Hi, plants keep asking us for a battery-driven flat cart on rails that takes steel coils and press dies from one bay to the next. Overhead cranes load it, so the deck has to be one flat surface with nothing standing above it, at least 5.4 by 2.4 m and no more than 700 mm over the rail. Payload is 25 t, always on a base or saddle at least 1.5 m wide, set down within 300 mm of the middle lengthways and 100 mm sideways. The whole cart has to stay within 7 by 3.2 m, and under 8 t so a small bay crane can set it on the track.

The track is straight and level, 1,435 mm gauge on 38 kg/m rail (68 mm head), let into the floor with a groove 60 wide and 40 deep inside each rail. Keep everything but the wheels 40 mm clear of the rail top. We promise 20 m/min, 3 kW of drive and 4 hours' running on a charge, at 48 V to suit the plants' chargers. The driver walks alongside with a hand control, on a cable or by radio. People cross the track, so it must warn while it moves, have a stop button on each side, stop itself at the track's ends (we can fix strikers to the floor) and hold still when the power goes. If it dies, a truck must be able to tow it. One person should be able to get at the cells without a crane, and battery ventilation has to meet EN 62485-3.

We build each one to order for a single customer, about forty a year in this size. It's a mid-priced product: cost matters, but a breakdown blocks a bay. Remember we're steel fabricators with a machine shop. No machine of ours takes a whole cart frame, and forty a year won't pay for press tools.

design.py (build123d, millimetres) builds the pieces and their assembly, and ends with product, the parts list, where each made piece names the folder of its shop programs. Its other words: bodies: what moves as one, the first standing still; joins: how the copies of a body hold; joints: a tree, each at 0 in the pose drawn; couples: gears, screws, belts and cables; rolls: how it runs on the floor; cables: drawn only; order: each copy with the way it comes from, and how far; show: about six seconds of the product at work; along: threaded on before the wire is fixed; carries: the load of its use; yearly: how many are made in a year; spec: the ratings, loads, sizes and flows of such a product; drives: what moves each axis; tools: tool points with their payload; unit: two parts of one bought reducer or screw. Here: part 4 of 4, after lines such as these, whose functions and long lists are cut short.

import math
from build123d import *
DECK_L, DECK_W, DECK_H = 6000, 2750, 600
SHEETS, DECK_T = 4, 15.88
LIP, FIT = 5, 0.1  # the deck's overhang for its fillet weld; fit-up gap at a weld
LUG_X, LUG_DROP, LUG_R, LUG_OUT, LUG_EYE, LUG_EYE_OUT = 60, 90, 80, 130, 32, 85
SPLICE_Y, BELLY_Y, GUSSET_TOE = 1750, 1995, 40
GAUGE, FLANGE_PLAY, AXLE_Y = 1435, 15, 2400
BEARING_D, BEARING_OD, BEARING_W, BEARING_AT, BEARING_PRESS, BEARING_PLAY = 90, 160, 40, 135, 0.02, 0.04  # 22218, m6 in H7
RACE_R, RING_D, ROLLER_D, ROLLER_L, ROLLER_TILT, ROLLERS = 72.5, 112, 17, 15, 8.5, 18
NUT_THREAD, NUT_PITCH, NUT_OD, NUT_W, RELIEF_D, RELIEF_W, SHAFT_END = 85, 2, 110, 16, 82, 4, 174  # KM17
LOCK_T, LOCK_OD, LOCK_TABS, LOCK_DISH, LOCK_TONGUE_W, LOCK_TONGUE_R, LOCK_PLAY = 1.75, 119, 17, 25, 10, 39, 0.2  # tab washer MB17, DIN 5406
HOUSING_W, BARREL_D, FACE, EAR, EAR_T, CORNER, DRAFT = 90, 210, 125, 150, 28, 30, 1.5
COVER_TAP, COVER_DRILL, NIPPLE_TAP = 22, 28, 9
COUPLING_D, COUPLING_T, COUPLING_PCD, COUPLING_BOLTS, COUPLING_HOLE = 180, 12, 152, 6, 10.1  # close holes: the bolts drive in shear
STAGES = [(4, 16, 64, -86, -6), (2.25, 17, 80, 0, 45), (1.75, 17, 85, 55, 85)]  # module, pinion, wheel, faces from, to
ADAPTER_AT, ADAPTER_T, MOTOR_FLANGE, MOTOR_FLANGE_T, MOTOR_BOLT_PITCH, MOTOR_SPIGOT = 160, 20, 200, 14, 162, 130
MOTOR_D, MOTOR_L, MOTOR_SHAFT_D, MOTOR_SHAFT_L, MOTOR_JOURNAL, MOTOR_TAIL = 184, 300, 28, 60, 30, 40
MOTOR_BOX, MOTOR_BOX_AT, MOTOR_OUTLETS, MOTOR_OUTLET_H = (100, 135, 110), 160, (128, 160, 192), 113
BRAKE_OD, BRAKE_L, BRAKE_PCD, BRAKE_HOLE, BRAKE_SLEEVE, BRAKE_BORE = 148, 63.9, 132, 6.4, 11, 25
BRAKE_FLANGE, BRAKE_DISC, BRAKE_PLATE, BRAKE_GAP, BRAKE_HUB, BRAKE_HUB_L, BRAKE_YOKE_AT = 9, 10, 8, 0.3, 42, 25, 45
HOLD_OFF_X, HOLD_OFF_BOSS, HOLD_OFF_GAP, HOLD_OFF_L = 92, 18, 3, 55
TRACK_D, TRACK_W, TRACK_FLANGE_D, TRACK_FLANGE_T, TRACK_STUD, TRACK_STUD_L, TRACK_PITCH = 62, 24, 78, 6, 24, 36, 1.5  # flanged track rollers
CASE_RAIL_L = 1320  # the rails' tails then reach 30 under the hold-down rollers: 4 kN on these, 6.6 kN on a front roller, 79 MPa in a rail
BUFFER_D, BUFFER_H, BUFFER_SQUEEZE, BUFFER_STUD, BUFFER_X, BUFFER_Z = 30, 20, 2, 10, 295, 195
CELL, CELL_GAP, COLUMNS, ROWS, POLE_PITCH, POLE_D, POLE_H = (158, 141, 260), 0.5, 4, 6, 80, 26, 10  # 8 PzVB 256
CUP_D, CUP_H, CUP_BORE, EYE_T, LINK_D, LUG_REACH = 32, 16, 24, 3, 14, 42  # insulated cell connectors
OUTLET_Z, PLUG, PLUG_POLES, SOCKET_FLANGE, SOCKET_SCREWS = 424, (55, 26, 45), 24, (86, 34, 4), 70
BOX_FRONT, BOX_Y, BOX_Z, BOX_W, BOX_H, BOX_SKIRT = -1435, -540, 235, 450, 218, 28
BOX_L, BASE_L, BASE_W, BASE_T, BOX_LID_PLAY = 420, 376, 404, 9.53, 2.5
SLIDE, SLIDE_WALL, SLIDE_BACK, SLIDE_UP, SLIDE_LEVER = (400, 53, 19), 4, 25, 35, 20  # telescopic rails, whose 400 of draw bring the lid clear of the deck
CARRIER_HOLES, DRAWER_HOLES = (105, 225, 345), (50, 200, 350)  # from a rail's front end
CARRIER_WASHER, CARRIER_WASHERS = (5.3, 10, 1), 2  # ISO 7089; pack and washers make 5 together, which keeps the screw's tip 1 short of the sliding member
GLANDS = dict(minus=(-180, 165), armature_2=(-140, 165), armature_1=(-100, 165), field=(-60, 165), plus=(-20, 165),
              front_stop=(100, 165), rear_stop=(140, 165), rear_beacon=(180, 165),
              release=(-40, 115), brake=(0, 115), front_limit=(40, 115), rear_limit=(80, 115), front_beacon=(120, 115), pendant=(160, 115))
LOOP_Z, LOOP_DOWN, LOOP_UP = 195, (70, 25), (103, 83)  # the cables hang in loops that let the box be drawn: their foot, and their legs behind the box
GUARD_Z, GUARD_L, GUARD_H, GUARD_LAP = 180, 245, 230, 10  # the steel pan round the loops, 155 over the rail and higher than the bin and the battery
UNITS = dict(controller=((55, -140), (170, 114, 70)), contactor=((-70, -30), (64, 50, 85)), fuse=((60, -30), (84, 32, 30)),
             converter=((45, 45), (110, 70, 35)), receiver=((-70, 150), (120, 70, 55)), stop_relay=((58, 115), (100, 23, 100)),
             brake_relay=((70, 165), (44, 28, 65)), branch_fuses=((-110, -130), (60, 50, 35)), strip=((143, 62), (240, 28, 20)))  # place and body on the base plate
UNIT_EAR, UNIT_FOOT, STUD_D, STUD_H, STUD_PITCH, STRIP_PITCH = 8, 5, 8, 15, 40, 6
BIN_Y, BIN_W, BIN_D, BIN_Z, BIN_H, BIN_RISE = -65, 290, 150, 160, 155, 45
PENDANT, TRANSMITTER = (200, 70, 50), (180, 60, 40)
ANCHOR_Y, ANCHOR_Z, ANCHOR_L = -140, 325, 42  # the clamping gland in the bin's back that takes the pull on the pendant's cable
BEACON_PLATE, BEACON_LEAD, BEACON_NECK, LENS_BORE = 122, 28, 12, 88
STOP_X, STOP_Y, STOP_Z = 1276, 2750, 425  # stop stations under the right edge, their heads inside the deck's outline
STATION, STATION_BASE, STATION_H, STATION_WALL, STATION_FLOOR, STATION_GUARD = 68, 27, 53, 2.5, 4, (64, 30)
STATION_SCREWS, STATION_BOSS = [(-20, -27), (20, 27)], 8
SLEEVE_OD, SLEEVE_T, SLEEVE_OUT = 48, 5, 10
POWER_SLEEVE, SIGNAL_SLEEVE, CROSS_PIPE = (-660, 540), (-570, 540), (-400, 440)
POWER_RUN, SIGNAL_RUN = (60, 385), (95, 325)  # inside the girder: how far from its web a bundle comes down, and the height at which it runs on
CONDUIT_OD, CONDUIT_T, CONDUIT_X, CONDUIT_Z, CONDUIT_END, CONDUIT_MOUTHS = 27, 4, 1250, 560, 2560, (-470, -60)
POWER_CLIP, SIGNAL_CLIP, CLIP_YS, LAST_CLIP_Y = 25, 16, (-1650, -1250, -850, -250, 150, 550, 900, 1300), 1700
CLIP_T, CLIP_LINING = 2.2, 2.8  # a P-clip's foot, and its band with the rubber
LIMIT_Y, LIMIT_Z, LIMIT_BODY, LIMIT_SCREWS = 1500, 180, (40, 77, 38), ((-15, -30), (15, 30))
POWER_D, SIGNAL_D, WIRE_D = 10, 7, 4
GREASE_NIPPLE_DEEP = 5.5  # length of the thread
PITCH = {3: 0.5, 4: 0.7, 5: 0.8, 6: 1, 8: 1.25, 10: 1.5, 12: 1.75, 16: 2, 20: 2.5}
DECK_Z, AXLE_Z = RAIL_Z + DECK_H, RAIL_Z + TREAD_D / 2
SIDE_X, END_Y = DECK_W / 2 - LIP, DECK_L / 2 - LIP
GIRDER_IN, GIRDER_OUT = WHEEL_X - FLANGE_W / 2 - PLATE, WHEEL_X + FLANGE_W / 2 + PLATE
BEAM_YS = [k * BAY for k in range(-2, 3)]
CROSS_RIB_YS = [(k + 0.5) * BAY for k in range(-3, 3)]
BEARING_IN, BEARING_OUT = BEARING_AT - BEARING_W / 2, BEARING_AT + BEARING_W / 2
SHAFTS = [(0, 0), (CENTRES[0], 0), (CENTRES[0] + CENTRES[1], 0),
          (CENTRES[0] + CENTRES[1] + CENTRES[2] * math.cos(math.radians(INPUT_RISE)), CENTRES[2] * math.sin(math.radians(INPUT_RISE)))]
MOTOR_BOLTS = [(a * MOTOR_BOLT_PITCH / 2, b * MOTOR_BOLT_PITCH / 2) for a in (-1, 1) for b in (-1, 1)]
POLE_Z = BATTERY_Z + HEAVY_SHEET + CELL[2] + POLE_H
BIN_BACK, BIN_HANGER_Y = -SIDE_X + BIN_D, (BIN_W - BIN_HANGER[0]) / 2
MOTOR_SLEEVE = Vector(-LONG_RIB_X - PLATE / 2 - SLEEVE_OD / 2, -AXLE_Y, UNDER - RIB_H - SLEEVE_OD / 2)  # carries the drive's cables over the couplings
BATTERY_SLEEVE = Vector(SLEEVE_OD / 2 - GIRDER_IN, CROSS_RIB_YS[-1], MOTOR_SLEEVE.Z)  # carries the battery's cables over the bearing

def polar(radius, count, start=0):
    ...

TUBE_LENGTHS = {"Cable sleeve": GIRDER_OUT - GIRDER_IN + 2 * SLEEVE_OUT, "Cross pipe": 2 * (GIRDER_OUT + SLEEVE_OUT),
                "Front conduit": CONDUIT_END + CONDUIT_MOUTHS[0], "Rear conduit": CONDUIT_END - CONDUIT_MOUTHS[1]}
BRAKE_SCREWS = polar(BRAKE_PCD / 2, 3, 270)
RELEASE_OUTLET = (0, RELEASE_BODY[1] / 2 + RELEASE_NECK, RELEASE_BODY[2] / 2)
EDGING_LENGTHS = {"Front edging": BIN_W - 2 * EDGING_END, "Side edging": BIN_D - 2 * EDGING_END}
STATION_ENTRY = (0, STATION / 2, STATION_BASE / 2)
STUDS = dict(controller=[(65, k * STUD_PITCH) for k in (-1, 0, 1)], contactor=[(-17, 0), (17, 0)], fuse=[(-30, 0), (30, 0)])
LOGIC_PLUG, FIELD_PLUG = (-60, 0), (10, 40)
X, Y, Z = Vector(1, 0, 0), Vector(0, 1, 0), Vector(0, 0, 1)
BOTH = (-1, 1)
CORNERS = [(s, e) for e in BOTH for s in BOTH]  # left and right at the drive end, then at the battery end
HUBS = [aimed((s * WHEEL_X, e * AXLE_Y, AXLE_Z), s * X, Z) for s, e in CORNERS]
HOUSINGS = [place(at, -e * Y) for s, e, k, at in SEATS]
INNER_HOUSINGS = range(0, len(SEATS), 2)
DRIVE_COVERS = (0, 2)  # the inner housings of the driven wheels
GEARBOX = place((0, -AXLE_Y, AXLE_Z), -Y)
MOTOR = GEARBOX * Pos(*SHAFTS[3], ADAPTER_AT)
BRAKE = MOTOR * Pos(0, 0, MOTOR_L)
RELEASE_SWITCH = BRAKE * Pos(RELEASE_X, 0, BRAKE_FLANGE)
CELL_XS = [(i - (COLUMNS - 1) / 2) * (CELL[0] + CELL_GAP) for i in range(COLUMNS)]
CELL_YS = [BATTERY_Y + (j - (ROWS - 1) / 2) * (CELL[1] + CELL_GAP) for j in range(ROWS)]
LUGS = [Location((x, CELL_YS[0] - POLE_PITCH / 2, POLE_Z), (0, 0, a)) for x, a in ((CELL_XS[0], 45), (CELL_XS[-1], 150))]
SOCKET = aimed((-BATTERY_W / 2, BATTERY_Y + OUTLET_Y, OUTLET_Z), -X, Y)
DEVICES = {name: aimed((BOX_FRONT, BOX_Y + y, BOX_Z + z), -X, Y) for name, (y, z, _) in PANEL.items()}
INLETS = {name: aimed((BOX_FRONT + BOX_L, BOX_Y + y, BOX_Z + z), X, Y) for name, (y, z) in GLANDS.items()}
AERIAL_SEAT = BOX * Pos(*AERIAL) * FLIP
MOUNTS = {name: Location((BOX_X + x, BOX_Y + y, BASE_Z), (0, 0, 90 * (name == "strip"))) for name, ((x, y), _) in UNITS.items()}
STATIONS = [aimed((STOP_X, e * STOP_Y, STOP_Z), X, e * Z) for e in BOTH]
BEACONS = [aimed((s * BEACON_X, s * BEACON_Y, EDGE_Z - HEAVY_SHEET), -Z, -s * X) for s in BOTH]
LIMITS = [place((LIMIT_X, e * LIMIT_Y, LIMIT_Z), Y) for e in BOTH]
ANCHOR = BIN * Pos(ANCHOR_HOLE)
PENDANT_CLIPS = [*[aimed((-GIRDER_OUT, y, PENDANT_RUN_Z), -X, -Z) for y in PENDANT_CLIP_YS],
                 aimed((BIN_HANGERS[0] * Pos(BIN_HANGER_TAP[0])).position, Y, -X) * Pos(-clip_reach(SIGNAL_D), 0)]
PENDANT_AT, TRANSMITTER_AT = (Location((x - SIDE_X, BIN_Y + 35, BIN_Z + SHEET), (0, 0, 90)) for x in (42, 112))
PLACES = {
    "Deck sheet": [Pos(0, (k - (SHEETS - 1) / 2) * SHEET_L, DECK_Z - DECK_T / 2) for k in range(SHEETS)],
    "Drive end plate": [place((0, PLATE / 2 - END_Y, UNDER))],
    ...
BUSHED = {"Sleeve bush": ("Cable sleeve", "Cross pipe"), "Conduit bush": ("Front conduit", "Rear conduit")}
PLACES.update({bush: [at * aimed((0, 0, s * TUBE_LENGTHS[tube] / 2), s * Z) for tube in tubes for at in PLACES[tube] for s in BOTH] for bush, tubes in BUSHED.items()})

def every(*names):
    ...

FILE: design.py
def share(name, k, of):
    """The k-th of so many equal shares of a piece's copies."""
    n = len(PLACES[name]) // of
    return every(name)[k * n:(k + 1) * n]


def one(name, k=0):
    return f"{name}-{k + 1}"


def put(names, way=Z, travel=60):
    return {"put": [names] if isinstance(names, str) else names, "from": list(way), "travel": travel}


def led(names, *moves):
    return {"put": [names] if isinstance(names, str) else names, "path": [list(move) for move in moves]}


def group(name, first, *steps):
    return {"group": name, "steps": [{"put": [first] if isinstance(first, str) else first}, *steps]}


def joined(how, a, others):
    return [[a, b, how] for b in ([others] if isinstance(others, str) else others)]


def spot(name, k):
    return PLACES[name][k].position


def sheet_at(y):
    return one("Deck sheet", min(int((y + DECK_L / 2 + 1) // (DECK_L / SHEETS)), SHEETS - 1))


def web(s, k, y=0):
    """The inner (k = -1) or outer (k = 1) web of the girder on side s, at y."""
    if abs(y) > SPLICE_Y:
        return every("End web", "Vent web")[2 * CORNERS.index((s, 1 if y > 0 else -1)) + (k > 0)]
    return one("Right web", k > 0) if s > 0 else one("Left web" if k > 0 else "Harness web")


def frame_welds():
    """MAG fillet welds; the splices of deck and webs are back-gouged butt welds, ground flush on the deck."""
    sheets, ends, channels = every("Deck sheet"), every("Drive end plate", "Battery end plate"), every("Left channel", "Right channel")
    rear_edges = [channels[0], "Vent plate-1"]
    pairs = [*zip(sheets, sheets[1:]), *zip(ends, (sheets[0], sheets[-1])), *[(c, o) for c in channels for o in [*sheets, ends[0]]], *[(edge, ends[1]) for edge in rear_edges],
             ("Vent plate-1", channels[1]), ("Vent plate-1", sheets[-1]), *[("Loop guard-1", o) for o in ("Bottom flange-1", *every("Inner hanger"))]]
    for g, s in enumerate(BOTH):
        for k in BOTH:
            pairs += [(web(s, k, y), one(flange, g)) for y in (-AXLE_Y, 0, AXLE_Y) for flange in ("Top flange", "Bottom flange")]
            pairs += [(web(s, k), o) for o in (*sheets[1:3], web(s, k, -AXLE_Y), web(s, k, AXLE_Y), "Cross pipe-1")]
            pairs += [(web(s, k, e * AXLE_Y), o) for e in BOTH for o in (sheet_at(e * AXLE_Y), ends[e > 0])]
    for kind in ("Diaphragm", "Wheel diaphragm"):
        for n, name in enumerate(every(kind)):
            at = spot(kind, n)
            pairs += [(name, o) for o in (one("Top flange", at.X > 0), *[web(1 if at.X > 0 else -1, k, at.Y) for k in BOTH])]
    pairs += [(name, one("Bottom flange", g)) for g in range(2) for name in share("Wheel diaphragm", g, 2)]
    pairs += [pair for kind in ("Wheel pad", "Side pad") for pair in zip(every(kind), every("End web", "Vent web"))]
    pairs += [*[(name, web(-1, k)) for name in every("Cable sleeve")[:2] for k in BOTH], ("Cable sleeve-3", "Seat rib-1"), ("Cable sleeve-3", "Cross rib-1"),
              ("Cable sleeve-4", web(-1, -1, AXLE_Y)), ("Cable sleeve-4", every("Cross rib")[-1])]
    for kind, ys in (("Cross beam", BEAM_YS), ("Cross rib", CROSS_RIB_YS)):
        pairs += [(one(kind, n), o) for n, y in enumerate(ys) for o in (sheet_at(y), web(-1, -1, y), web(1, -1, y))]
    bays = [every("Seat rib"), *[share("Long rib", n, len(BEAM_YS) - 1) for n in range(len(BEAM_YS) - 1)], every("End rib")]
    stops = [ends[0], *every("Cross beam"), ends[1]]
    pairs += [(rib, o) for n, ribs in enumerate(bays) for rib in ribs for o in (stops[n], stops[n + 1], one("Cross rib", n), sheet_at(CROSS_RIB_YS[n]))]
    for kind in ("Outrigger", "Side rib"):
        for n, name in enumerate(every(kind)):
            y, right = spot(kind, n).Y, n >= len(PLACES[kind]) / 2
            pairs += [(name, o) for o in (sheet_at(y), web(1 if right else -1, 1, y), channels[right])]
            if kind == "Outrigger" and (y < 0 or right):
                pairs += [(name, one("Front conduit", right) if y < 0 else "Rear conduit-1")]
    for g in range(2):
        rear, front = share("Battery post", g, 2)
        pairs += [pair for n in (g, g + 2) for pair in ((one("Tow lug", n), ends[n > 1]), (one("Lug gusset", n), ends[n > 1]), (one("Lug gusset", n), one("Tow lug", n)))]
        pairs += [(one("Guard hanger", g), "Cross rib-1"), (one("Seat rib", g), "Reducer seat-1"),
                  (rear, sheets[-1]), (front, sheets[-1]), (front, ends[1]), *[(one("Battery runner", g), o) for o in (rear, front, one("Runner cap", g), one("Roller post", g))],
                  (one("Outer hanger", g), channels[0]), (one("Inner hanger", g), sheet_at(BOX_Y)), (one("Bin hanger", g), sheet_at(spot("Bin hanger", g).Y)),
                  (one("Box slide", g), one("Outer hanger", g)), (one("Box slide", g), one("Inner hanger", g)),
                  (one("Beacon plate", g), rear_edges[g]), (one("Limit plate", g), "Bottom flange-1"), (one("Stop plate", g), sheet_at(spot("Stop plate", g).Y))]
    return [[a, b, "weld"] for a, b in pairs]


def girder_steps(g, s):
    """The bottom flange slides in from the side and closes the box, once the diaphragms are welded to both webs. The wheel diaphragms come up against its ends."""
    webs = [put(names, k * s * X) for k in BOTH for names in (web(s, k), [web(s, k, e * AXLE_Y) for e in BOTH])]
    return group(f"girder {g + 1}", one("Top flange", g), put(share("Diaphragm", g, 2), -Z), *webs, put(one("Bottom flange", g), s * X, 320),
                 *[led(name, 40 * e * Y, -560 * Z) for name, e in zip(share("Wheel diaphragm", g, 2), BOTH)],
                 *[put(every("Cable sleeve")[:2], -X, 320)] * (s < 0))


def frame_steps():
    """Each member is brought up against the last, so none has to enter a gap of its own length. The wheel pads are welded in one jig that spans all four corners."""
    steps = [*[girder_steps(g, s) for g, s in enumerate(BOTH)], {"put": ["Deck sheet-1"]}, *[put(name, Y) for name in every("Deck sheet")[1:]], put("@girder 1", -Z)]
    for n in reversed(range(len(CROSS_RIB_YS))):  # bay by bay from the battery end
        ribs = every("Seat rib") if n == 0 else every("End rib") if n == len(BEAM_YS) else share("Long rib", n - 1, len(BEAM_YS) - 1)
        steps += [led(one("Cross rib", n), 40 * X, -560 * Z), put(ribs, -Z, 560)]
        if n:
            steps += [led(one("Cross beam", n - 1), 40 * X - 120 * Y, -400 * Z)]
    steps += [put("@girder 2", X, 850), put("Cross pipe-1", X, 1850), put(every("Cable sleeve")[2:], -Z, 400),
              *[put([*share("Outrigger", g, 2), *share("Side rib", g, 2)], s * X, 520) for g, s in enumerate(BOTH)],
              *[put([*share("Wheel pad", e > 0, 2), *share("Side pad", e > 0, 2)], e * Y - Z, 100) for e in BOTH],
              *[group(f"runner {g + 1}", one("Battery runner", g), put(one("Roller post", g)), put(one("Runner cap", g), -Y)) for g in range(2)]]
    return [*steps, put(every("Front conduit"), -Y, 2150), put("Rear conduit-1", Y, 2700),
            put("Left channel-1", -X, 100), put("Right channel-1", X, 100), put("Vent plate-1", X, 100), put("Reducer seat-1", -Z), put("Drive end plate-1", -Y), put("Battery end plate-1", Y),
            *[step for n, e in enumerate(BOTH) for step in (put(share("Tow lug", n, 2), e * Y), put(share("Lug gusset", n, 2), e * Y, 130))],
            put(every("Battery post", "Guard hanger", "Outer hanger", "Inner hanger", "Bin hanger", "Beacon plate", "Limit plate", "Stop plate"), -Z, 300),
            put(every("Box slide"), -Z, 120), put("Loop guard-1", -Z, 300), put("@runner 1", -Z, 220), put("@runner 2", -Z, 220)]


def bush_steps():
    """The bushes go in once the frame is painted; those over the reducer's seat, a wheel pad and the loop guard come round its edge."""
    aside = {round(MOTOR_SLEEVE.X): [-40 * X], round(BATTERY_SLEEVE.X): [60 * X], round(-GIRDER_OUT - SLEEVE_OUT): [-GUARD_L * X]}
    return [led(name, 25 * Plane(at).z_dir, *aside.get(round(at.position.X), []), -500 * Z) for bush in BUSHED for name, at in zip(every(bush), PLACES[bush])]


def wheel_steps(c):
    """Builds the wheel unit at corner c and bolts it into its girder, on shims that set the four wheels level within 1 and square within 1 in 1,000."""
    s, e = CORNERS[c]
    out, shaft, steps, fitted = s * X, every("Driven shaft", "Idle shaft")[c], [], []
    for n, way in ((2 * c, -out), (2 * c + 1, out)):
        near, far = ([put(ring, way, 90)] * (n in INNER_HOUSINGS) for ring in share("Locating ring", c, 4))
        steps += [group(f"sealed cover {n + 1}", one("Seal cover", n), put(one("Wheel seal", n), way)),
                  group(f"bearing unit {n + 1}", one("Housing", n), put(f"@sealed cover {n + 1}", -way), put(share("Cover bolt", n, 16), -way),
                        *near, put([one("Outer ring", n), one("Inner ring", n)], way, 90), *far, put(one("Grease nipple", n), e * Y))]
        cover = one("End cover", n - sum(k < n for k in DRIVE_COVERS))
        if n in DRIVE_COVERS:
            cover = f"@drive cover {c + 1}"
            steps += [group(cover[1:], one("Drive cover", c), put(one("Drive seal", c), out))]
        washer = put(one("Tab washer", n), way, 130)
        if n in DRIVE_COVERS:  # it passes the seal's land off centre, and its tongue drops into the slot before the thread
            washer = led(one("Tab washer", n), (SHAFT_END - BEARING_OUT + LOCK_PLAY) * way, 1.5 * Z, 130 * way)
        fitted += [put(f"@bearing unit {n + 1}", way, 220), washer, put(one("Locknut", n), way, 130), put(cover, way, 130), put(share("Cover bolt", 8 + n, 16), way)]
    if e < 0:
        fitted += [put(one("Axle key", c), Z), put(one("Coupling half", 2 * c), -out, 100)]
    washers, bolts = share("Housing washer", c, 4), share("Housing bolt", c, 4)
    return [*steps, group(f"wheel unit {c + 1}", shaft, put(one("Wheel key", c)), put(one("Wheel", c), out, 260), put(one("Spacer", c), out, 130), *fitted),
            put(share("Top shim", c, 4), -Z), put(share("Side shim", c, 4), e * Y), led(f"@wheel unit {c + 1}", 10 * (e * Y - Z), -450 * Z),
            *[put([name for n, name in enumerate(names) if n // 2 % 2 == side], way, 70) for side, way in enumerate((-Z, e * Y)) for names in (washers, bolts)]]


REDUCER = every("Reducer case", "Reducer bearings", "Reducer output shaft", "Reducer third shaft", "Reducer second shaft", "Reducer input shaft")


def drive_steps():
    steps = [group("motor", every("Motor stator", "Motor rotor"), put(every("Motor key", "Brake key"), -Y, 120),
                   put(every("Brake body", "Brake plate", "Brake disc", "Brake release", "Release switch", "Hold-off screw"), -X), put(every("Brake screw"), -X, 90)),
             group("drive", REDUCER, put(every("Axle key")[2:4], Z, 20), put("Coupling half-2", -X, 100), put("Coupling half-4", X, 100),
                   put("@motor", -X, 80), put(every("Motor bolt"), -X)),
             put(every("Foot dowel"), -Z), put(every("Foot shim"), -Z), put("@drive", -Z, 360), put(every("Foot washer"), -Z, 30), put(every("Foot bolt"), -Z)]
    for g, s in enumerate(BOTH):
        steps += [group(f"floating shaft {g + 1}", one("Transmission shaft", g), put(every("Axle key")[4 + 2 * g:6 + 2 * g]),
                        put(one("Rigid half", 2 * g), s * X, 100), put(one("Rigid half", 2 * g + 1), -s * X, 100)), put(f"@floating shaft {g + 1}", -Z, 260)]
        for n, way in ((2 * g, -s * X), (2 * g + 1, s * X)):
            for kind, off in (("Coupling bolt", 42 * way), ("Coupling nut", -20 * way)):  # from below, round either side of the coupling
                for e in BOTH:
                    side = [one(kind, k) for k in range(n * COUPLING_BOLTS, (n + 1) * COUPLING_BOLTS) if e * (spot(kind, k).Y + AXLE_Y) > 0]
                    steps += [led(side, off, 70 * e * Y, -350 * Z)]
    return [*steps, led(every("Coupling guard"), -5 * Y, -300 * Z), put(every("Guard bolt"), -Y)]


def battery_steps():
    """The case hangs on a crane while its tails go between the rollers and the stop bolts are set. With the plug pulled and the keepers off, it rolls out by hand as far as these."""
    sides = list(enumerate(BOTH))
    return [*[led([*share("Roller stud", g, 2), *share("Track roller", g, 2)], -70 * s * X, -400 * Z) for g, s in sides], led(every("Buffer stud", "Buffer"), 30 * Y, -300 * Z),
            group("lid", "Battery lid-1", put(every("Catch nut"), -Y), put(every("Latch catch"), Y), put(every("Catch screw"), Y)),
            group("battery", "Battery tray-1", put("Battery front-1", Y), put("Battery back-1", -Y), *[put(one(kind, g), s * X) for kind in ("Battery rail", "Battery stop") for g, s in sides],
                  put(every("Cell"), Z, 340), put("Battery socket-1", -X), put(every("Socket screw"), -X),
                  put(every("Battery fuse", "Cell link", "Row link", "Cable lug")), put(every("Pole bolt"))),
            put("@battery", Y, CASE_RAIL_L + 90), *[led(one("Stop bolt", g), 100 * s * X, -250 * Z) for g, s in sides], put(every("Battery keeper"), Y), put(every("Keeper bolt"), Y),
            put("@lid", Y, 950), put(every("Latch packer"), Y), put(every("Latch"), Y), put(every("Latch screw"), Y), led("Battery plug-1", -40 * X, 250 * Y)]


def control_steps():
    """The box is wired drawn out on its rails, with the lid off."""
    fronts = every("Stop collar", "Stop head", "Key switch", "Override key", "Isolator knob", "Signal lamp", "Charge meter", "Charge socket", "Charge cap")
    units = every("Motor controller", "Line contactor", "Main fuse", "Branch fuses", "Converter", "Radio receiver", "Safety relay", "Relay", "Terminal strip")
    sides, out = list(enumerate(BOTH)), 230 * Z
    clips = [led([name], 40 * Plane(at).z_dir, 100 * Y, -450 * Z) for kind in ("Pendant clip", "Pendant clip screw") for name, at in zip(every(kind), PENDANT_CLIPS)]
    return [*clips, group("control box", "Box shell-1", put("Box panel-1", -X), put("Box back-1", X), put("Lid frame-1"),
                  *[put([one(kind, g) for kind in ("Fixed rail", "Middle rail", "Drawer rail", "Rail lever")], s * Y) for g, s in sides], *[led(share("Drawer screw", g, 2), -40 * s * Y, out) for g, s in sides],
                  put("Base plate-1", Z, 230), put(every("Base screw"), -Z), put(every("Gland")[2:], X), led(every("Gland nut"), -30 * X, out),
                  put(fronts, -X), led(every("Panel nut", "Meter nut", "Charge socket nut"), 60 * X, out), led(every("Stop contacts", "Key contacts", "Isolator contacts", "Override contacts"), 30 * X, out),
                  put("Aerial-1", -Z), put("Aerial nut-1", Z, 230), put(units, Z, 220), put(every("Unit screw"), Z, 220), put("Lid gasket-1"), put("Box lid-1"), put(every("Lid screw"))),
            put("@control box", -X, 480), *[led(share("Rail shim", g, 2), 60 * Z, 45 * s * Y, -250 * Z) for g, s in sides],
            *[led(share("Carrier washer", 2 * k + g, 2 * CARRIER_WASHERS), 40 * s * Y, -150 * Z) for k in range(CARRIER_WASHERS) for g, s in sides],
            *[led(share("Carrier screw", g, 2), 40 * s * Y, -150 * Z) for g, s in sides],
            group("bin", "Bin back-1", put(every("Bin nut"), -X), put("Bin front-1", -X, 170), led("Cable anchor-1", -20 * X, 80 * Z), put("Anchor nut-1", X),
                  put("Front edging-1"), put(every("Side edging"), Plane(PLACES["Side edging"][0]).y_dir), put(every("Pendant", "Radio transmitter"), Z, 220)), put("@bin", -X, 170), put(every("Bin bolt"), X),
            put(every("Beacon base", "Beacon lens"), -Z), put(every("Beacon screw"), -Z, 140),
            put(every("Station base"), X, 120), put(every("Station screw"), X, 120), *[led(one("Gland", g), -30 * e * Y, -150 * Z) for g, e in sides], put(every("Station lid", "Station head"), X, 120),
            put(every("Limit switch", "Limit lever", "Power clip", "Signal clip"), X), put(every("Limit screw", "Clip screw"), X)]


def cable(d, finish, *corners):
    """A cable on the frame through the given corners, each rounded to over three diameters."""
    corners = [Vector(p) for p in corners]
    ways = [(b - a).normalized() for a, b in zip(corners, corners[1:])]
    points = [(corners[0], ways[0])]
    for p, before, after in zip(corners[1:], ways, ways[1:]):
        reach = 3.3 * d * math.tan(math.radians(before.get_angle(after)) / 2)
        points += [(p - before * reach, before), (p + after * reach, after)] if reach > 0.2 else [(p, after)]
    return {"d": d, "finish": f"{finish} rubber", "through": [["frame", list(p), list(way)] for p, way in [*points, (corners[-1], ways[-1])]]}


def on(at, x=0, y=0, z=0):
    return (at * Pos(x, y, z)).position


def top(name, x=0, y=0, rise=0):
    """A terminal on top of an electrical unit."""
    return on(MOUNTS[name], x, y, UNITS[name][1][2] + rise)


def stud(name, k):
    return top(name, *STUDS[name][k], STUD_H)


def over(p, z):
    return Vector(p.X, p.Y, z)


def terminal(y, side):
    """The strip's way at y across the box; side -1 is wired inside, 1 to the outside."""
    return top("strip", y - UNITS["strip"][0][1], -6 * side)


def service_loop(name, start, y, z):
    """From a terminal through its gland, down in a hanging loop, and up again to y, z."""
    gland, back = INLETS[name].position, BOX_FRONT + BOX_L
    return [start, over(start, gland.Z), *[gland - X * 30] * (abs(start.Y - gland.Y) > 1), gland + X * LOOP_DOWN[0],
            (back + LOOP_DOWN[1], gland.Y, LOOP_Z), (back + LOOP_UP[0], gland.Y, LOOP_Z), (back + LOOP_UP[1], y, z)]


def out_of_box(name, start, pipe, slot):
    """From a terminal into one of the girder's pipes."""
    return service_loop(name, start, pipe[0] + slot[0], pipe[1] + slot[1])


def along_web(pipe, slot, run, clip, seat, e):
    """Out of a sleeve, down, and into the clips on the girder's inner web; the last point lies in their line."""
    y, x, turn = pipe[0] + slot[0], clip / 2 + CLIP_LINING + seat[0] - GIRDER_IN, run[0] + slot[1] - GIRDER_IN
    return [(turn, y, pipe[1] + slot[1]), (turn, y, run[1] + e * slot[0]), Vector(x, pipe[0] + e * 160, run[1] + seat[1])]


def through_sleeve(sleeve, x, z):
    """Through a sleeve that lies along the cart, toward its end, at x and z from its middle."""
    reach = math.copysign(TUBE_LENGTHS["Cable sleeve"] / 2 + 35, sleeve.Y)
    return [sleeve + Vector(x, y, z) for y in (-1.1 * reach, reach)]


def power_cables():
    slots, found = dict(zip(("armature_1", "minus", "armature_2", "field", "plus"), polar(10.5, 5, 90))), []
    starts = dict(minus=stud("controller", 0), armature_2=stud("controller", 1), armature_1=stud("controller", 2), field=top("controller", *FIELD_PLUG, STUD_H), plus=stud("fuse", 1))
    for name, seat, (dx, dz), z, colour in zip(("armature_1", "armature_2", "field"), polar(6, 3, 90), polar(6, 3, 150), reversed(MOTOR_OUTLETS), ("red", "black", "grey")):
        way = [*out_of_box(name, starts[name], POWER_SLEEVE, slots[name]), *along_web(POWER_SLEEVE, slots[name], POWER_RUN, POWER_CLIP, seat, -1)]
        end = on(MOTOR, -MOTOR_BOX[0] / 2 - 15, MOTOR_OUTLET_H, z)
        sleeve = through_sleeve(MOTOR_SLEEVE, dx, dz - 3)
        found += [cable(POWER_D, colour, *way, (way[-1].X, CLIP_YS[0] - 60, way[-1].Z), (sleeve[0].X, BEAM_YS[0] - 70, POWER_RUN[1] + dz), *sleeve, end + Y * 30, end)]
    for name, s, lug, colour in zip(("plus", "minus"), BOTH, LUGS, ("red", "black")):
        way = [*out_of_box(name, starts[name], POWER_SLEEVE, slots[name]), *along_web(POWER_SLEEVE, slots[name], POWER_RUN, POWER_CLIP, (0, s * 5.5), 1)]
        socket, plug = (on(SOCKET, s * PLUG_POLES / 2, 0, z) for z in (-PLUG[2], SOCKET_FLANGE[2] + PLUG[2]))
        sleeve = through_sleeve(BATTERY_SLEEVE, -s * 6, 0)
        found += [cable(POWER_D, colour, *way, (way[-1].X, BEAM_YS[-1] + 110, way[-1].Z), *sleeve, over(Vector(sleeve[1].X + 30, plug.Y), plug.Z), plug)]
        end, lane = on(lug, LUG_REACH, 0, OUTLET_Z - POLE_Z), (CELL_XS[0] + CELL_XS[1] + s * PLUG_POLES) / 2
        across = [on(lug, POLE_PITCH, 0, OUTLET_Z - POLE_Z), (lane, CELL_YS[0], OUTLET_Z)] if s > 0 else [(lane, end.Y + lane - end.X, OUTLET_Z)]
        found += [cable(POWER_D, colour, end, *across, (lane, socket.Y, OUTLET_Z), socket)]
    feed, load = (on(DEVICES["isolator"], s * 15, 0, -57 - STUD_H) for s in BOTH)
    fuse, line, switched, plus = stud("fuse", 0), stud("contactor", 0), stud("contactor", 1), stud("controller", 2)
    bend = Vector(line.X, load.Y, load.Z)
    return [*found, cable(POWER_D, "red", fuse, fuse + Z * 60, over(feed + X * 120, fuse.Z + 60), feed + X * 50, feed),
            cable(POWER_D, "red", load, bend, bend + Z * 75, over(line, bend.Z + 75), line),
            cable(POWER_D, "red", switched, switched + Z * 40, over(plus, switched.Z + 40), plus)]

def signal_cables():
    ends = {name: terminal(y, 1) for name, (y, _) in GLANDS.items()}
    found, coil = [], on(BRAKE, 0, BRAKE_OD / 2, BRAKE_YOKE_AT - 12)
    for name, slot, seat, e in zip(("brake", "release", "front_limit", "rear_limit"), polar(8, 4, 90), (*polar(4.2, 3, 120), (0, 0)), (-1, -1, -1, 1)):
        way = [*out_of_box(name, ends[name], SIGNAL_SLEEVE, slot), *along_web(SIGNAL_SLEEVE, slot, SIGNAL_RUN, SIGNAL_CLIP, seat, e)]
        x, _, z = way[-1]
        if name in ("brake", "release"):  # tied side by side as far as the brake
            s = 1 if name == "release" else -1
            into, out = through_sleeve(MOTOR_SLEEVE, 4 * s, 12)
            way += [(x, BEAM_YS[0] - 20, z), (x + 100, BEAM_YS[0] - 100 + 5 * s, into.Z), into, out - Y * (34 + 4 * s)]
            switch, beside = on(RELEASE_SWITCH, *RELEASE_OUTLET), coil + 11 * X - 4 * Y
            way += [over(beside, out.Z), beside + 15 * Z, over(switch, beside.Z + 15), switch] if s > 0 else [over(coil, out.Z), coil]
        else:
            end = on(LIMITS[e > 0], 0, LIMIT_BODY[1] / 2 + 18, LIMIT_BODY[2] / 2)
            way += [(x, e * (LIMIT_Y - 130), z), over(end, z), end]
        found += [cable(SIGNAL_D, "grey", *way)]
    for name, slot, e, dz in zip(("rear_stop", "front_stop", "rear_beacon"), polar(8, 3, 90), (1, -1, 1), (-4, 0, 4)):
        y, z = CROSS_PIPE[0] + slot[0], CONDUIT_Z + dz
        way = [*out_of_box(name, ends[name], CROSS_PIPE, slot), (GIRDER_OUT + 120, y, CROSS_PIPE[1] + slot[1]), (CONDUIT_X - 100, y, z), (CONDUIT_X, y, z), (CONDUIT_X, e * (CONDUIT_END + 50), z)]
        if name == "rear_beacon":
            end = on(BEACONS[1], BEACON_LEAD, 0, -BEACON_NECK)
            way += [(CONDUIT_X, STOP_Y + STATION, z), over(end, z), end]
        else:
            end = on(STATIONS[e > 0], 0, 19, STATION_BASE / 2)
            way += [(end.X, e * (CONDUIT_END + 70), end.Z), end]
        found += [cable(SIGNAL_D, "grey", *way)]
    start, gland, end, y = ends["front_beacon"], INLETS["front_beacon"].position, on(BEACONS[0], BEACON_LEAD, 0, -BEACON_NECK), CONDUIT_MOUTHS[0] + 60
    found += [cable(SIGNAL_D, "grey", start, over(start, gland.Z), gland + X * 70, over(gland + X * 70, CONDUIT_Z - 70), (gland.X + 20, y, CONDUIT_Z), (-CONDUIT_X, y, CONDUIT_Z),
                    (-CONDUIT_X, -CONDUIT_END - 50, CONDUIT_Z), over(end, CONDUIT_Z), end)]
    return [*found, pendant_cable(ends["pendant"])]


def pendant_cable(start):
    """Through its loop and three clips to the anchor; only the length beyond that comes out of the bin."""
    first, _, last = (on(p, 0, 0, SIGNAL_D / 2 + CLIP_LINING) for p in PENDANT_CLIPS)
    way = [*service_loop("pendant", start, 0, 0)[:-1], first - Y * 45, (first.X, last.Y, first.Z), over(last, first.Z), last - Z * 40, on(ANCHOR, 0, 0, -45), on(ANCHOR, 0, 0, ANCHOR_L + 15)]
    loop = [(20 - SIDE_X, BIN_Y + 100), (BIN_BACK - 25, BIN_Y + 100), (BIN_BACK - 25, BIN_Y - 120), (20 - SIDE_X, BIN_Y - 120)]
    coil = [(*loop[k % 4], ANCHOR_Z - 35 - 2 * k) for k in range(15)]  # the spare length lies coiled in the bin
    end = on(PENDANT_AT, -PENDANT[0] / 2, 0, PENDANT[2] / 2)
    return cable(SIGNAL_D, "black", *way, (20 - SIDE_X, ANCHOR_Y, ANCHOR_Z - 25), *coil, over(end - Y * 50, coil[-1][2] - 12), end - Y * 50, end)


def panel_wires():
    def hop(colour, a, b, z):
        return cable(WIRE_D, colour, a, over(a, BOX_Z + z), over(b, BOX_Z + z), b)

    def to_panel(colour, a, name, depth, x, z):
        end = on(DEVICES[name], x, 0, -depth)
        return cable(WIRE_D, colour, a, over(a, BOX_Z + z), over(end + X * 20, BOX_Z + z), end + X * 20, end)

    key_in, key_out, charge_in, charge_out = (top("branch_fuses", x, y) for y in (14, -14) for x in (20, 0))
    return [hop("red", stud("contactor", 0), key_in, 140), to_panel("red", key_out, "key", 47, 5, 110), hop("red", stud("contactor", 0), charge_in, 180),
            hop("red", top("converter", -30, -28), top("controller", LOGIC_PLUG[0], 8, STUD_H), 160), to_panel("red", top("converter", -40, -20), "key", 47, -5, 180),
            hop("black", stud("controller", 0), top("converter", -20, -20), 190), hop("red", top("converter", 40, -20), terminal(20, -1), 70),
            hop("black", top("converter", 40, 20), terminal(60, -1), 70), to_panel("yellow", terminal(100, -1), "stop", 47, 5, 115),
            to_panel("yellow", top("stop_relay", -14), "stop", 47, -5, 135), hop("yellow", top("stop_relay", 14), terminal(140, -1), 135),
            hop("blue", top("stop_relay", -30), top("contactor", 0, 18), 150), hop("blue", top("contactor", 0, -18), top("controller", LOGIC_PLUG[0] - 5, 8, STUD_H), 125),
            hop("blue", top("stop_relay", 30), top("controller", LOGIC_PLUG[0] + 5, 8, STUD_H), 165), hop("blue", top("stop_relay"), top("brake_relay", -14), 130),
            hop("blue", top("brake_relay", 14), terminal(0, -1), 145), to_panel("grey", terminal(-30, -1), "key", 47, 12, 140),
            to_panel("grey", top("controller", LOGIC_PLUG[0], -8, STUD_H), "charge", 35, 0, 130),
            hop("blue", top("brake_relay"), top("controller", LOGIC_PLUG[0] + 5, 0, STUD_H), 172), hop("grey", terminal(160, -1), top("controller", LOGIC_PLUG[0] - 5, 0, STUD_H), 200),
            hop("grey", top("receiver", 40), terminal(170, -1), 110), to_panel("grey", terminal(-20, -1), "lamp", 42, 0, 122),
            to_panel("grey", top("converter", -40, 20), "meter", 45, 0, 195), to_panel("red", charge_out, "charge", 35, 6, 110),
            to_panel("black", stud("controller", 0), "charge", 35, -6, 120),
            hop("red", terminal(26, -1), top("brake_relay", -7, 8), 155), *[hop("blue", top("brake_relay", x, 8), terminal(GLANDS[name][0], -1), 120) for name, x in (("front_beacon", 7), ("rear_beacon", 14))],
            hop("yellow", terminal(GLANDS["release"][0], -1), terminal(34, -1), 55), hop("grey", terminal(50, -1), top("controller", LOGIC_PLUG[0], 0, STUD_H), 186),
            *[to_panel("yellow", terminal(GLANDS[name][0], -1), "override", 47, x, 175) for name, x in (("front_limit", -10), ("rear_limit", 0))],
            to_panel("grey", top("controller", LOGIC_PLUG[0] + 5, -8, STUD_H), "override", 47, 10, 192),
            hop("black", top("receiver", 40, -20), on(AERIAL_SEAT, 0, 0, -12), 95)]


def made(name, finish="#f2b900 paint", material="mild steel S235", **more):
    return {name: {"folder": name.lower().replace(" ", "_"), "material": material, "finish": finish, **more}}


def bought(what, material, *parts):
    """parts: name, finish, grams and any threads of each piece of one bought unit."""
    return {name: {"bought": what, "material": material, "finish": finish, "grams": grams, **({"threads": threads} if threads else {})} for name, finish, grams, *threads in parts}


def thread(male, d, z0, z1, x=0, y=0, pitch=None):
    return {"male": male, "d": d, "pitch": pitch or PITCH[d], "from": [x, y, z0], "to": [x, y, z1]}


FRAME = ["Deck sheet", "Drive end plate", "Battery end plate", "Left channel", "Right channel", "Vent plate", "Tow lug", "Lug gusset", "Top flange", "Bottom flange", "Diaphragm", "Wheel diaphragm", "Harness web",
         "Left web", "Right web", "End web", "Vent web", "Wheel pad", "Side pad", "Cross beam", "Cross rib", "Long rib", "End rib", "Seat rib", "Outrigger", "Side rib", "Reducer seat", "Cable sleeve",
         "Cross pipe", "Front conduit", "Rear conduit", "Battery post", "Battery runner", "Roller post", "Runner cap", "Guard hanger", "Outer hanger", "Inner hanger", "Box slide", "Bin hanger",
         "Beacon plate", "Limit plate", "Stop plate"]
BLUE, BLACK, WHITE, GREEN = "#1673b1 paint", "black paint", "#e8e8e4 paint", "#5f7570 paint"
# Bearing nuts are locked by tab washers, housing and foot bolts by wedge washers, coupling bolts by their nuts, and the other screws by threadlocker, which also seals those of the control box.
STANDARD = {"Cover bolt": "ISO4017 M10x30", "Housing bolt": "ISO4017 M20x60", "Coupling bolt": "ISO4017 M10x40", "Coupling nut": "ISO7040 M10", "Guard bolt": "ISO4017 M8x16",
            "Foot bolt": "ISO4017 M16x45", "Foot dowel": "ISO2338 12x35", "Motor bolt": "ISO4017 M12x30", "Brake screw": "ISO4762 M6x75",
            "Latch screw": "ISO7045 M3x10", "Catch screw": "ISO7045 M3x5", "Catch nut": "CLINCH M3", "Stop bolt": "ISO4017 M20x90", "Keeper bolt": "ISO4017 M10x30",
            "Socket screw": "ISO4762 M5x10", "Lid screw": "ISO7045 M5x12", "Base screw": "ISO7045 M5x8", "Drawer screw": "ISO4762 M5x10", "Carrier screw": "ISO4762 M5x16", "Station screw": "ISO7045 M4x12",
            "Unit screw": "ISO4762 M5x12", "Bin bolt": "ISO4017 M6x12", "Bin nut": "CLINCH M6", "Beacon screw": "ISO7045 M4x8", "Limit screw": "ISO4762 M5x45", "Clip screw": "ISO4762 M6x12",
            "Pendant clip screw": "ISO4762 M6x10", "Aerial nut": "ISO4035 M8"}
PANEL_THREAD = thread(True, 22, 0, -13, pitch=1.5)
WHEEL_BODIES = ["drive axle", "drive axle", "left idler", "right idler"]
SHAFT_COPIES = every("Driven shaft", "Idle shaft")
GEAR_BODIES = ["drive axle", "third shaft", "second shaft", "motor"]


def wheel_parts(c):
    return [SHAFT_COPIES[c], *[name for kind in ("Wheel", "Wheel key", "Spacer", "Inner ring", "Tab washer", "Locknut") for name in share(kind, c, 4)]]


product = {
    "name": "Battery rail transfer cart, 25 t",
    "yearly": 40,
    "pieces": {
        **{name: made(name)[name] for name in FRAME},
        **made("Wheel", "#4b4744 steel", "alloy steel 42CrMo4", inside="#b5461e paint"),
        **made("Driven shaft", "steel", "steel C45"), **made("Idle shaft", "steel", "steel C45"), **made("Transmission shaft", GREEN, "steel C45"), **made("Spacer", "steel", "steel C45"),
        **made("Housing", BLUE, "ductile iron"), **made("Seal cover", BLUE, "cast iron"), **made("Drive cover", BLUE, "cast iron"), **made("End cover", BLUE, "cast iron"),
        **{name: made(name, BLACK)[name] for name in ("Battery tray", "Battery front", "Battery back", "Battery stop", "Battery lid", "Latch packer", "Loop guard")},
        **made("Battery rail", BLACK, "structural steel S355"),
        **made("Battery keeper"), **made("Coupling guard"), **made("Base plate", "zinc steel"), **made("Locating ring", "steel"), **made("Lid frame", WHITE),
        **{name: made(name, "zinc steel")[name] for name in ("Top shim", "Side shim", "Foot shim", "Rail shim")},
        **{name: made(name, WHITE, "steel DC01")[name] for name in ("Box shell", "Box panel", "Box back", "Box lid")},
        **made("Bin front", BLUE, "steel DC01"), **made("Bin back", BLUE, "steel DC01"),
        **{name: {"bought": what} for name, what in STANDARD.items()},
        **bought("spherical roller bearing 22218 W33, 90 x 160 x 40", "bearing steel 100Cr6", ("Outer ring", "ground steel", 1230), ("Inner ring", "ground steel", 2170)),
        **bought("bearing locknut KM17, M85 x 2, DIN 981", "steel C45", ("Locknut", "blackened steel", 460, thread(False, NUT_THREAD, 0, NUT_W, pitch=NUT_PITCH))),
        **bought("tab lock washer MB17, 85 x 119 x 1.75, DIN 5406", "steel DC01", ("Tab washer", "steel", 52)),
        **bought("wedge-locking washer pair for M20, 21.4 x 30.7 x 3.4", "hardened steel", ("Housing washer", "zinc steel", 9.3)),
        **bought("wedge-locking washer pair for M16, 17 x 25.4 x 3.4", "hardened steel", ("Foot washer", "zinc steel", 6.9)),
        **bought("plain washer ISO 7089 for M5, 5.3 x 10 x 1", "zinc steel", ("Carrier washer", "zinc steel", 0.44)),
        **bought("rotary shaft seal 110 x 130 x 12, type A, nbr", "rubber NBR", ("Wheel seal", "black rubber", 95)),
        **bought("rotary shaft seal 80 x 100 x 10, type A, nbr", "rubber NBR", ("Drive seal", "black rubber", 62)),
        **bought("grease nipple M10x1, DIN 71412 A, straight", "zinc steel", ("Grease nipple", "zinc steel", 6.1, thread(True, 10, -GREASE_NIPPLE_DEEP, 0, pitch=1))),
        **bought("parallel key DIN6885 A 28 x 16 x 100, steel C45", "steel C45", ("Wheel key", "bright steel", 330)),
        **bought("parallel key DIN6885 A 20 x 12 x 70, steel C45", "steel C45", ("Axle key", "bright steel", 124)),
        **bought("parallel key DIN6885 A 8 x 7 x 50, steel C45", "steel C45", ("Motor key", "bright steel", 21)),
        **bought("parallel key DIN6885 A 8 x 7 x 20, steel C45", "steel C45", ("Brake key", "bright steel", 8)),
        **bought("crowned gear coupling half, hub in flanged sleeve, bore 70 H7, 3500 N m", "steel C45", ("Coupling half", "steel", 5150)),
        **bought("rigid half for a gear coupling, flanged hub, bore 70 H7, 3500 N m", "steel C45", ("Rigid half", "steel", 4700)),
        # It is sized for the drive's peak and for the brake's 3,010 N m: twice the rated torque, at 1,180 MPa on the last stage's flanks
        **bought("three-stage helical gear reducer 94.1:1, 3200 N m, double output shaft 70, oil bath", "cast iron case, hardened alloy steel gears",
                 ("Reducer case", GREEN, 85000, *[thread(False, 12, ADAPTER_AT, ADAPTER_AT - ADAPTER_T, SHAFTS[3][0] + x, SHAFTS[3][1] + y) for x, y in MOTOR_BOLTS]),
                 ("Reducer bearings", "ground steel", 4000), ("Reducer output shaft", "steel", 44300), ("Reducer third shaft", "steel", 12500),
                 ("Reducer second shaft", "steel", 5400), ("Reducer input shaft", "steel", 1340)),
        **bought("DC traction motor 48 V 3 kW, 75 A, 1500 rpm, separately excited, flange, two shaft ends", "steel and copper",
                 ("Motor stator", GREEN, 32000, *[thread(False, 6, MOTOR_L, MOTOR_L - 15, x, y) for x, y in BRAKE_SCREWS]), ("Motor rotor", "copper", 15000)),
        **bought("spring-applied brake 32 N m, 24 V, bore 25, 148 x 63.9, flange, lockable hand release with a two-contact monitoring switch", "mild steel S235",
                 ("Brake body", "zinc steel", 3970), ("Brake plate", "grey steel", 960), ("Brake disc", "black", 415), ("Release switch", "black plastic", 45),
                 ("Brake release", "zinc steel", 340, thread(False, 8, BRAKE_YOKE_AT - HOLD_OFF_BOSS / 2, BRAKE_YOKE_AT + HOLD_OFF_BOSS / 2, HOLD_OFF_X)),
                 ("Hold-off screw", "zinc steel", 45, thread(True, 8, 0, -HOLD_OFF_L))),
        **bought("maintenance-free lead-acid gel traction cell 2 V 256 Ah, 8 PzVB, valve-regulated", "lead in PP", ("Cell", "light grey plastic", 17000, *[thread(False, 10, CELL[2] + POLE_H, CELL[2] + POLE_H - 20, 0, s * POLE_PITCH / 2) for s in BOTH])),
        **bought("insulated flexible cell connector 35 mm2, M10 eyes 61.5 apart", "copper in TPE", ("Cell link", "black plastic", 55)),
        **bought("insulated flexible cell connector 35 mm2, M10 eyes 158.5 apart", "copper in TPE", ("Row link", "black plastic", 95)),
        **bought("insulated battery fuse 200 A 80 V, ignition-protected, M10 eyes 61.5 apart", "copper in TPE", ("Battery fuse", "black plastic", 75)),
        **bought("insulated battery cable lug 25 mm2, M10 eye", "copper in TPE", ("Cable lug", "black plastic", 30)),
        **bought("pole screw M10 x 18 with insulated sealing head and thread lock", "steel with PP head", ("Pole bolt", "black plastic", 22, thread(True, 10, 0, -18))),
        **bought("flanged track roller 62 x 24 on a sealed needle bearing, stud M24 x 1.5, 20 kN", "bearing steel 100Cr6",
                 ("Roller stud", "blackened steel", 270, thread(True, TRACK_STUD, 0, -TRACK_STUD_L, pitch=TRACK_PITCH)), ("Track roller", "blackened steel", 460)),
        **bought("rubber buffer 30 x 20 with stud M8 x 10, 210 N/mm", "zinc steel", ("Buffer stud", "zinc steel", 15, thread(True, 8, 0, -BUFFER_STUD))),
        **bought("rubber buffer 30 x 20 with stud M8 x 10, 210 N/mm", "rubber NR", ("Buffer", "black rubber", 14)),
        **bought("toggle latch 70 x 20 with open base, wire bail, zinc steel, 500 N", "zinc steel", ("Latch", "zinc steel", 22)),
        **bought("catch plate with straight hook, 20 wide, zinc steel", "zinc steel", ("Latch catch", "zinc steel", 3)),
        **bought("keyed touch-proof battery connector, flanged socket and plug, 2 poles, 175 A", "PC", ("Battery socket", "grey plastic", 150), ("Battery plug", "grey plastic", 150)),
        **bought("telescopic ball rail 400 x 53 x 19, full extension, locks shut and open, tapped M5, 120 kg a pair", "zinc steel",
                 ("Fixed rail", "zinc steel", 600, *[thread(False, 5, 0, SLIDE_WALL, at) for at in CARRIER_HOLES]), ("Middle rail", "zinc steel", 450), ("Rail lever", "zinc steel", 20),
                 ("Drawer rail", "zinc steel", 450, *[thread(False, 5, SLIDE[2], 2 * SLIDE_WALL, at) for at in DRAWER_HOLES])),
        **bought("self-adhesive closed-cell EPDM foam gasket strip 16 x 4", "foam", ("Lid gasket", "black rubber", 16)),
        **bought("traction motor controller for separately excited DC motors, 48 V 200 A, reversing, with ramps, precharge, contactor and brake outputs, and limit, creep and inhibit inputs", "aluminium", ("Motor controller", "dark grey paint", 1900)),
        **bought("line contactor 48 V DC 150 A, coil 24 V 12 W with suppressor, mirror contact", "PA6", ("Line contactor", "black plastic", 650)),
        **bought("strip fuse 160 A 80 V in holder", "PA6", ("Main fuse", "black plastic", 160)),
        **bought("covered holder with two blade fuses, 10 A and 40 A, 58 V", "PA6", ("Branch fuses", "black plastic", 80)),
        **bought("DC converter 48 V to 24 V, 150 W, fused", "aluminium", ("Converter", "aluminium", 480)),
        **bought("radio remote receiver 24 V 3 W, 5 channels and two stop contacts", "ABS", ("Radio receiver", "orange plastic", 450)),
        **bought("hand-held radio transmitter, 5 keys and stop button, with its own cells", "ABS", ("Radio transmitter", "orange plastic", 300)),
        **bought("two-channel safety relay 24 V, 3 force-guided contacts 6 A, monitored reset", "PA6", ("Safety relay", "yellow plastic", 220)),
        **bought("relay 24 V 10 A, 2 changeover contacts, in screw socket with suppressor", "PA6", ("Relay", "blue plastic", 90)),
        **bought("terminal strip, 40 ways at 6 mm, 24 A, with bridges", "PA6", ("Terminal strip", "black plastic", 200)),
        **bought("emergency stop button for a 22 mm hole in panels to 6 mm, 40 mm head, twist release, 2 NC", "PA6", ("Stop collar", "black plastic", 14, PANEL_THREAD), ("Stop head", "red plastic", 14), ("Stop contacts", "grey plastic", 28)),
        **bought("emergency stop station 68 x 68, IP65, 40 mm head, guard ring, 2 NC", "ABS",
                 ("Station base", "grey plastic", 71, {"male": False, "d": 20, "pitch": 1.5, "from": list(STATION_ENTRY), "to": list(Vector(STATION_ENTRY) - Y * STATION_BOSS)}),
                 ("Station lid", "yellow plastic", 94), ("Station head", "red plastic", 14)),
        **bought("key switch for a 22 mm hole, pendant, off and radio, 3 double contacts, 48 V DC 6 A", "zinc alloy", ("Key switch", "chrome", 36, PANEL_THREAD), ("Key contacts", "grey plastic", 40)),
        **bought("key switch for a 22 mm hole, spring return, 3 NO, 24 V 3 A", "zinc alloy", ("Override key", "blackened steel", 36, PANEL_THREAD), ("Override contacts", "grey plastic", 40)),
        **bought("battery isolator switch 48 V 250 A, 22 mm hole", "PA6", ("Isolator knob", "red plastic", 45, PANEL_THREAD), ("Isolator contacts", "black plastic", 260, thread(False, 22, -8.5, -13, pitch=1.5))),
        **bought("signal lamp 22 mm, LED, 24 V AC/DC, red, screw terminals", "PC", ("Signal lamp", "red plastic", 17, thread(True, 22, 0, -27, pitch=1.5))),
        **bought("panel nut M22 x 1.5", "PA6", ("Panel nut", "grey plastic", 4, thread(False, 22, 0, 6, pitch=1.5))),
        **bought("battery charge meter 48 V, 52 mm", "ABS", ("Charge meter", "black plastic", 90, thread(True, 52, 0, -30, pitch=1.5)), ("Meter nut", "black plastic", 12, thread(False, 52, 0, 6, pitch=1.5))),
        **bought("keyed touch-proof charging socket with cap, 2 poles of 50 A and a pilot", "zinc alloy", ("Charge socket", "red plastic", 85, thread(True, 30, 0, -20, pitch=1.5)),
                 ("Charge cap", "red plastic", 8), ("Charge socket nut", "zinc steel", 14, thread(False, 30, 0, 6, pitch=1.5))),
        **bought("stub aerial 433 MHz, M8 foot", "TPE", ("Aerial", "black plastic", 14, thread(True, 8, 0, -12))),
        **bought("nylon cable gland M20 x 1.5 with long thread and locknut, for 6 to 12 mm cable", "PA6", ("Gland", "light grey plastic", 13, thread(True, 20, 0, -11, pitch=1.5)), ("Gland nut", "light grey plastic", 2, thread(False, 20, 0, 6, pitch=1.5))),
        **bought("pendant control, 5 keys and stop button with 2 NC, 24 V", "ABS", ("Pendant", "yellow plastic", 450)),
        **bought("LED beacon lamp with sounder, 24 V 5 W, red", "PC", ("Beacon base", "white plastic", 260), ("Beacon lens", "#a3101c plastic", 70)),
        **bought("roller lever limit switch EN 50041, 24 V 3 A, 3 positive-opening NC, one early and two late", "zinc alloy", ("Limit switch", "grey paint", 280), ("Limit lever", "zinc steel", 45)),
        **bought("ribbed push-in cable bush for a 38 mm bore", "TPE", ("Sleeve bush", "black plastic", 4)),
        **bought("ribbed push-in cable bush for a 19 mm bore", "TPE", ("Conduit bush", "black plastic", 2)),
        **bought("P-clip for a 25 mm bundle, rubber-lined steel, M6", "zinc steel", ("Power clip", "zinc steel", 19)),
        **bought("P-clip for a 16 mm bundle, rubber-lined steel, M6", "zinc steel", ("Signal clip", "zinc steel", 13)),
        **bought("P-clip for a 7 mm cable, rubber-lined steel, M6", "zinc steel", ("Pendant clip", "zinc steel", 8)),
        **bought("brass cable gland M20 x 1.5 with strain-relief saddle, bell mouth and locknut, for 6 to 9 mm cable", "brass",
                 ("Cable anchor", "nickel", 85, thread(True, 20, 0, -11, pitch=1.5)), ("Anchor nut", "nickel", 6, thread(False, 20, 0, 4, pitch=1.5))),
        **{name: bought(f"push-on edge strip 6 x 10 for sheet of 1 to 3, cut to {length}", "TPE", (name, "#1673b1 plastic", round(0.06 * length)))[name] for name, length in EDGING_LENGTHS.items()},
    },
    # The floating shafts and their couplings turn in guards that are open to the deck, and at their ends by narrow gaps to the reducer and the bearing covers.
    "bodies": {
        "frame": ["Deck sheet-1"],
        "drive axle": [*wheel_parts(0), *wheel_parts(1), *every("Transmission shaft", "Coupling half", "Rigid half", "Axle key", "Coupling bolt", "Coupling nut", "Reducer output shaft")],
        "left idler": wheel_parts(2),
        "right idler": wheel_parts(3),
        "third shaft": every("Reducer third shaft"),
        "second shaft": every("Reducer second shaft"),
        "motor": every("Reducer input shaft", "Motor rotor", "Motor key", "Brake key", "Brake disc"),
    },
    # The cells are also boxed in by the case's walls, and the lid is also held down by its three latches
    "joins": [
        *frame_welds(),
        *joined("weld", "Battery tray-1", every("Battery front", "Battery back", "Battery rail")), *[[*pair, "weld"] for pair in zip(every("Battery rail"), every("Battery stop"))],
        *joined("weld", "Box shell-1", every("Box panel", "Box back", "Lid frame")), *joined("weld", "Lid frame-1", every("Box panel", "Box back")), *joined("glue", "Lid frame-1", "Lid gasket-1"),
        *joined("weld", "Bin back-1", "Bin front-1"),
        *[pair for c, shaft in enumerate(SHAFT_COPIES) for pair in joined("press", shaft, [one("Wheel", c), *share("Inner ring", c, 4)])],
        *[[half, shaft, "press"] for half, shaft in zip(every("Coupling half", "Rigid half"), ["Driven shaft-1", "Reducer output shaft-1", "Driven shaft-2", "Reducer output shaft-1", *sorted(2 * every("Transmission shaft"))])],
        *[[seal, cover, "press"] for seal, cover in zip(every("Wheel seal", "Drive seal"), every("Seal cover", "Drive cover"))],
        *joined("press", "Reducer seat-1", every("Foot dowel")), *joined("press", "Battery lid-1", every("Catch nut")),
        *joined("press", "Bin back-1", every("Bin nut")), *joined("clamp", "Bin front-1", every(*EDGING_LENGTHS)),
        *[[name, every(*tubes)[k // 2], "press"] for bush, tubes in BUSHED.items() for k, name in enumerate(every(bush))],
        *joined("rests", "Battery tray-1", every("Cell", "Battery lid")), *joined("rests", "Bin back-1", every("Pendant", "Radio transmitter")),
    ],
    "joints": [
        *[{"name": body, "type": "hinge", "on": "frame", "moves": body, "at": list(on(GEARBOX, *at)), "axis": [1, 0, 0]} for body, at in zip(GEAR_BODIES, SHAFTS)],
        *[{"name": WHEEL_BODIES[c], "type": "hinge", "on": "frame", "moves": WHEEL_BODIES[c], "at": list(HUBS[c].position), "axis": [1, 0, 0]} for c in (2, 3)],
    ],
    "couples": [{"follows": GEAR_BODIES[k + 1], "drive": GEAR_BODIES[k], "ratio": -z2 / z1, "between": [REDUCER[k + 3], REDUCER[k + 2]], "unit": True} for k, (_, z1, z2, *_) in enumerate(STAGES)],
    "rolls": {"along": [0, 1, 0], "wheels": [[body, one("Wheel", c)] for c, body in enumerate(WHEEL_BODIES)], "driven_by": "drive axle"},
    # 19.1 N m x 94.1 x 0.9; the controller's 150 A limit doubles it; 96 degrees a second are 20 m/min on the tread
    "drives": [{"joint": "drive axle", "by": ["Motor stator-1", "Motor rotor-1"], "rated": 1600, "peak": 3200, "speed": 96, "brake": True}],
    "tools": [{"on": "Deck sheet-2", "at": [0, 0, DECK_Z], "payload_kg": 25000}],
    "carries": [{"on": ["Deck sheet-2", "Deck sheet-3"], "newtons": 245000}],
    # Traction rail: 48 V from 24 cells of 256 Ah, 75 A rated and 150 A peak, on 25 mm2 cables; neither pole is tied to the frame:
    #   cells with their 200 A fuse, plug, 160 A fuse, isolator, line contactor, controller B+; controller B- straight back to the battery.
    #   Motor: armature from B+ and M- on two 25 mm2 cables, field from the controller's field plug on 2 x 4 mm2.
    #   Charging socket: 30 A on 4 mm2, through the 40 A fuse to the isolator's load side, and to B-. The charger's plug ties the pilot pole,
    #   and so the controller's inhibit input, to B-: the cart cannot drive while it is plugged in.
    #   Rolling with 25 t takes 3.1 kN at 20 m/min, 31 A with the controls: 80% of the cells last 6.6 h, and 4 h with the starts. 3 kW is the motor's rating.
    # Control rail: from the isolator through the 10 A fuse and the key switch to the controller's logic and to the converter, whose 24 V, 6 A reach the terminal strip.
    #   Brake, 1.7 A: through the safety relay and the relay's first contact, on 2 x 1.5 mm2. The controller's brake output closes the relay with the travel command, and opens it once the cart stands.
    #   Two beacons with sounders, 0.2 A each: through the relay's second contact, on 2 x 1 mm2, so they warn from the travel command to the standstill and are silent otherwise.
    #   The panel lamp hangs on the strip's 24 V. The charge meter reads the converter's input.
    #   Pendant (12 cores) or radio receiver: the key switch feeds the keys of one of them only, through the strip to the controller's direction and speed inputs.
    #   Two limit switches (6 x 0.5 mm2): the early contact cuts its direction at the controller; the two late ones are the final limit, one in each channel of the stop loop.
    #   Brake release switch (4 x 0.5 mm2): one contact in each channel, so the cart cannot drive while the handle is lifted or the hold-off screw is left in.
    # Stop loop, two channels: panel button, both stations, pendant stop, release switch, final limits and radio stop, in series by the strip's bridges, hold the safety relay;
    #   at "pendant" the key switch bridges the radio stop.
    #   Its three contacts feed the contactor's coil, the controller's enable input and the brake. The controller switches the coil's other end, once it has precharged, and drops it on a fault.
    #   The reset key, pressed and let go, rearms the relay only if the loop is closed and the contactor's mirror contact shows it open.
    #   The spring-return override key bridges the final limits alone, with one contact in each channel; its third contact sets the controller to creep.
    #   After an overrun it is held while the operator resets and backs off; the early contact still bars the way further in, and every stop button still works.
    "cables": [*power_cables(), *signal_cables(), *panel_wires()],
    "order": [*frame_steps(), *bush_steps(), *[step for c in range(4) for step in wheel_steps(c)], *drive_steps(), *battery_steps(), *control_steps()],
    "show": [{"light": True, "seconds": 0.5}, {"move": {"drive axle": 360}, "seconds": 3}, {"move": {"drive axle": 0}, "seconds": 3}],
    "spec": {"size": [DECK_L + 2 * (LUG_OUT - LIP), None, DECK_Z], "grams": 6500000, "volts": 48, "watts": 3000, "run_hours": 4,
             "flows": [{"of": "grease", "in": list(on(HOUSINGS[0], NIPPLE_TAP - BARREL_D / 2)), "out": list(on(HOUSINGS[0], 0, RING_D / 2 + 8, BEARING_W / 2 + 8)), "bore": 2}]},  # alike in all eight housings
}
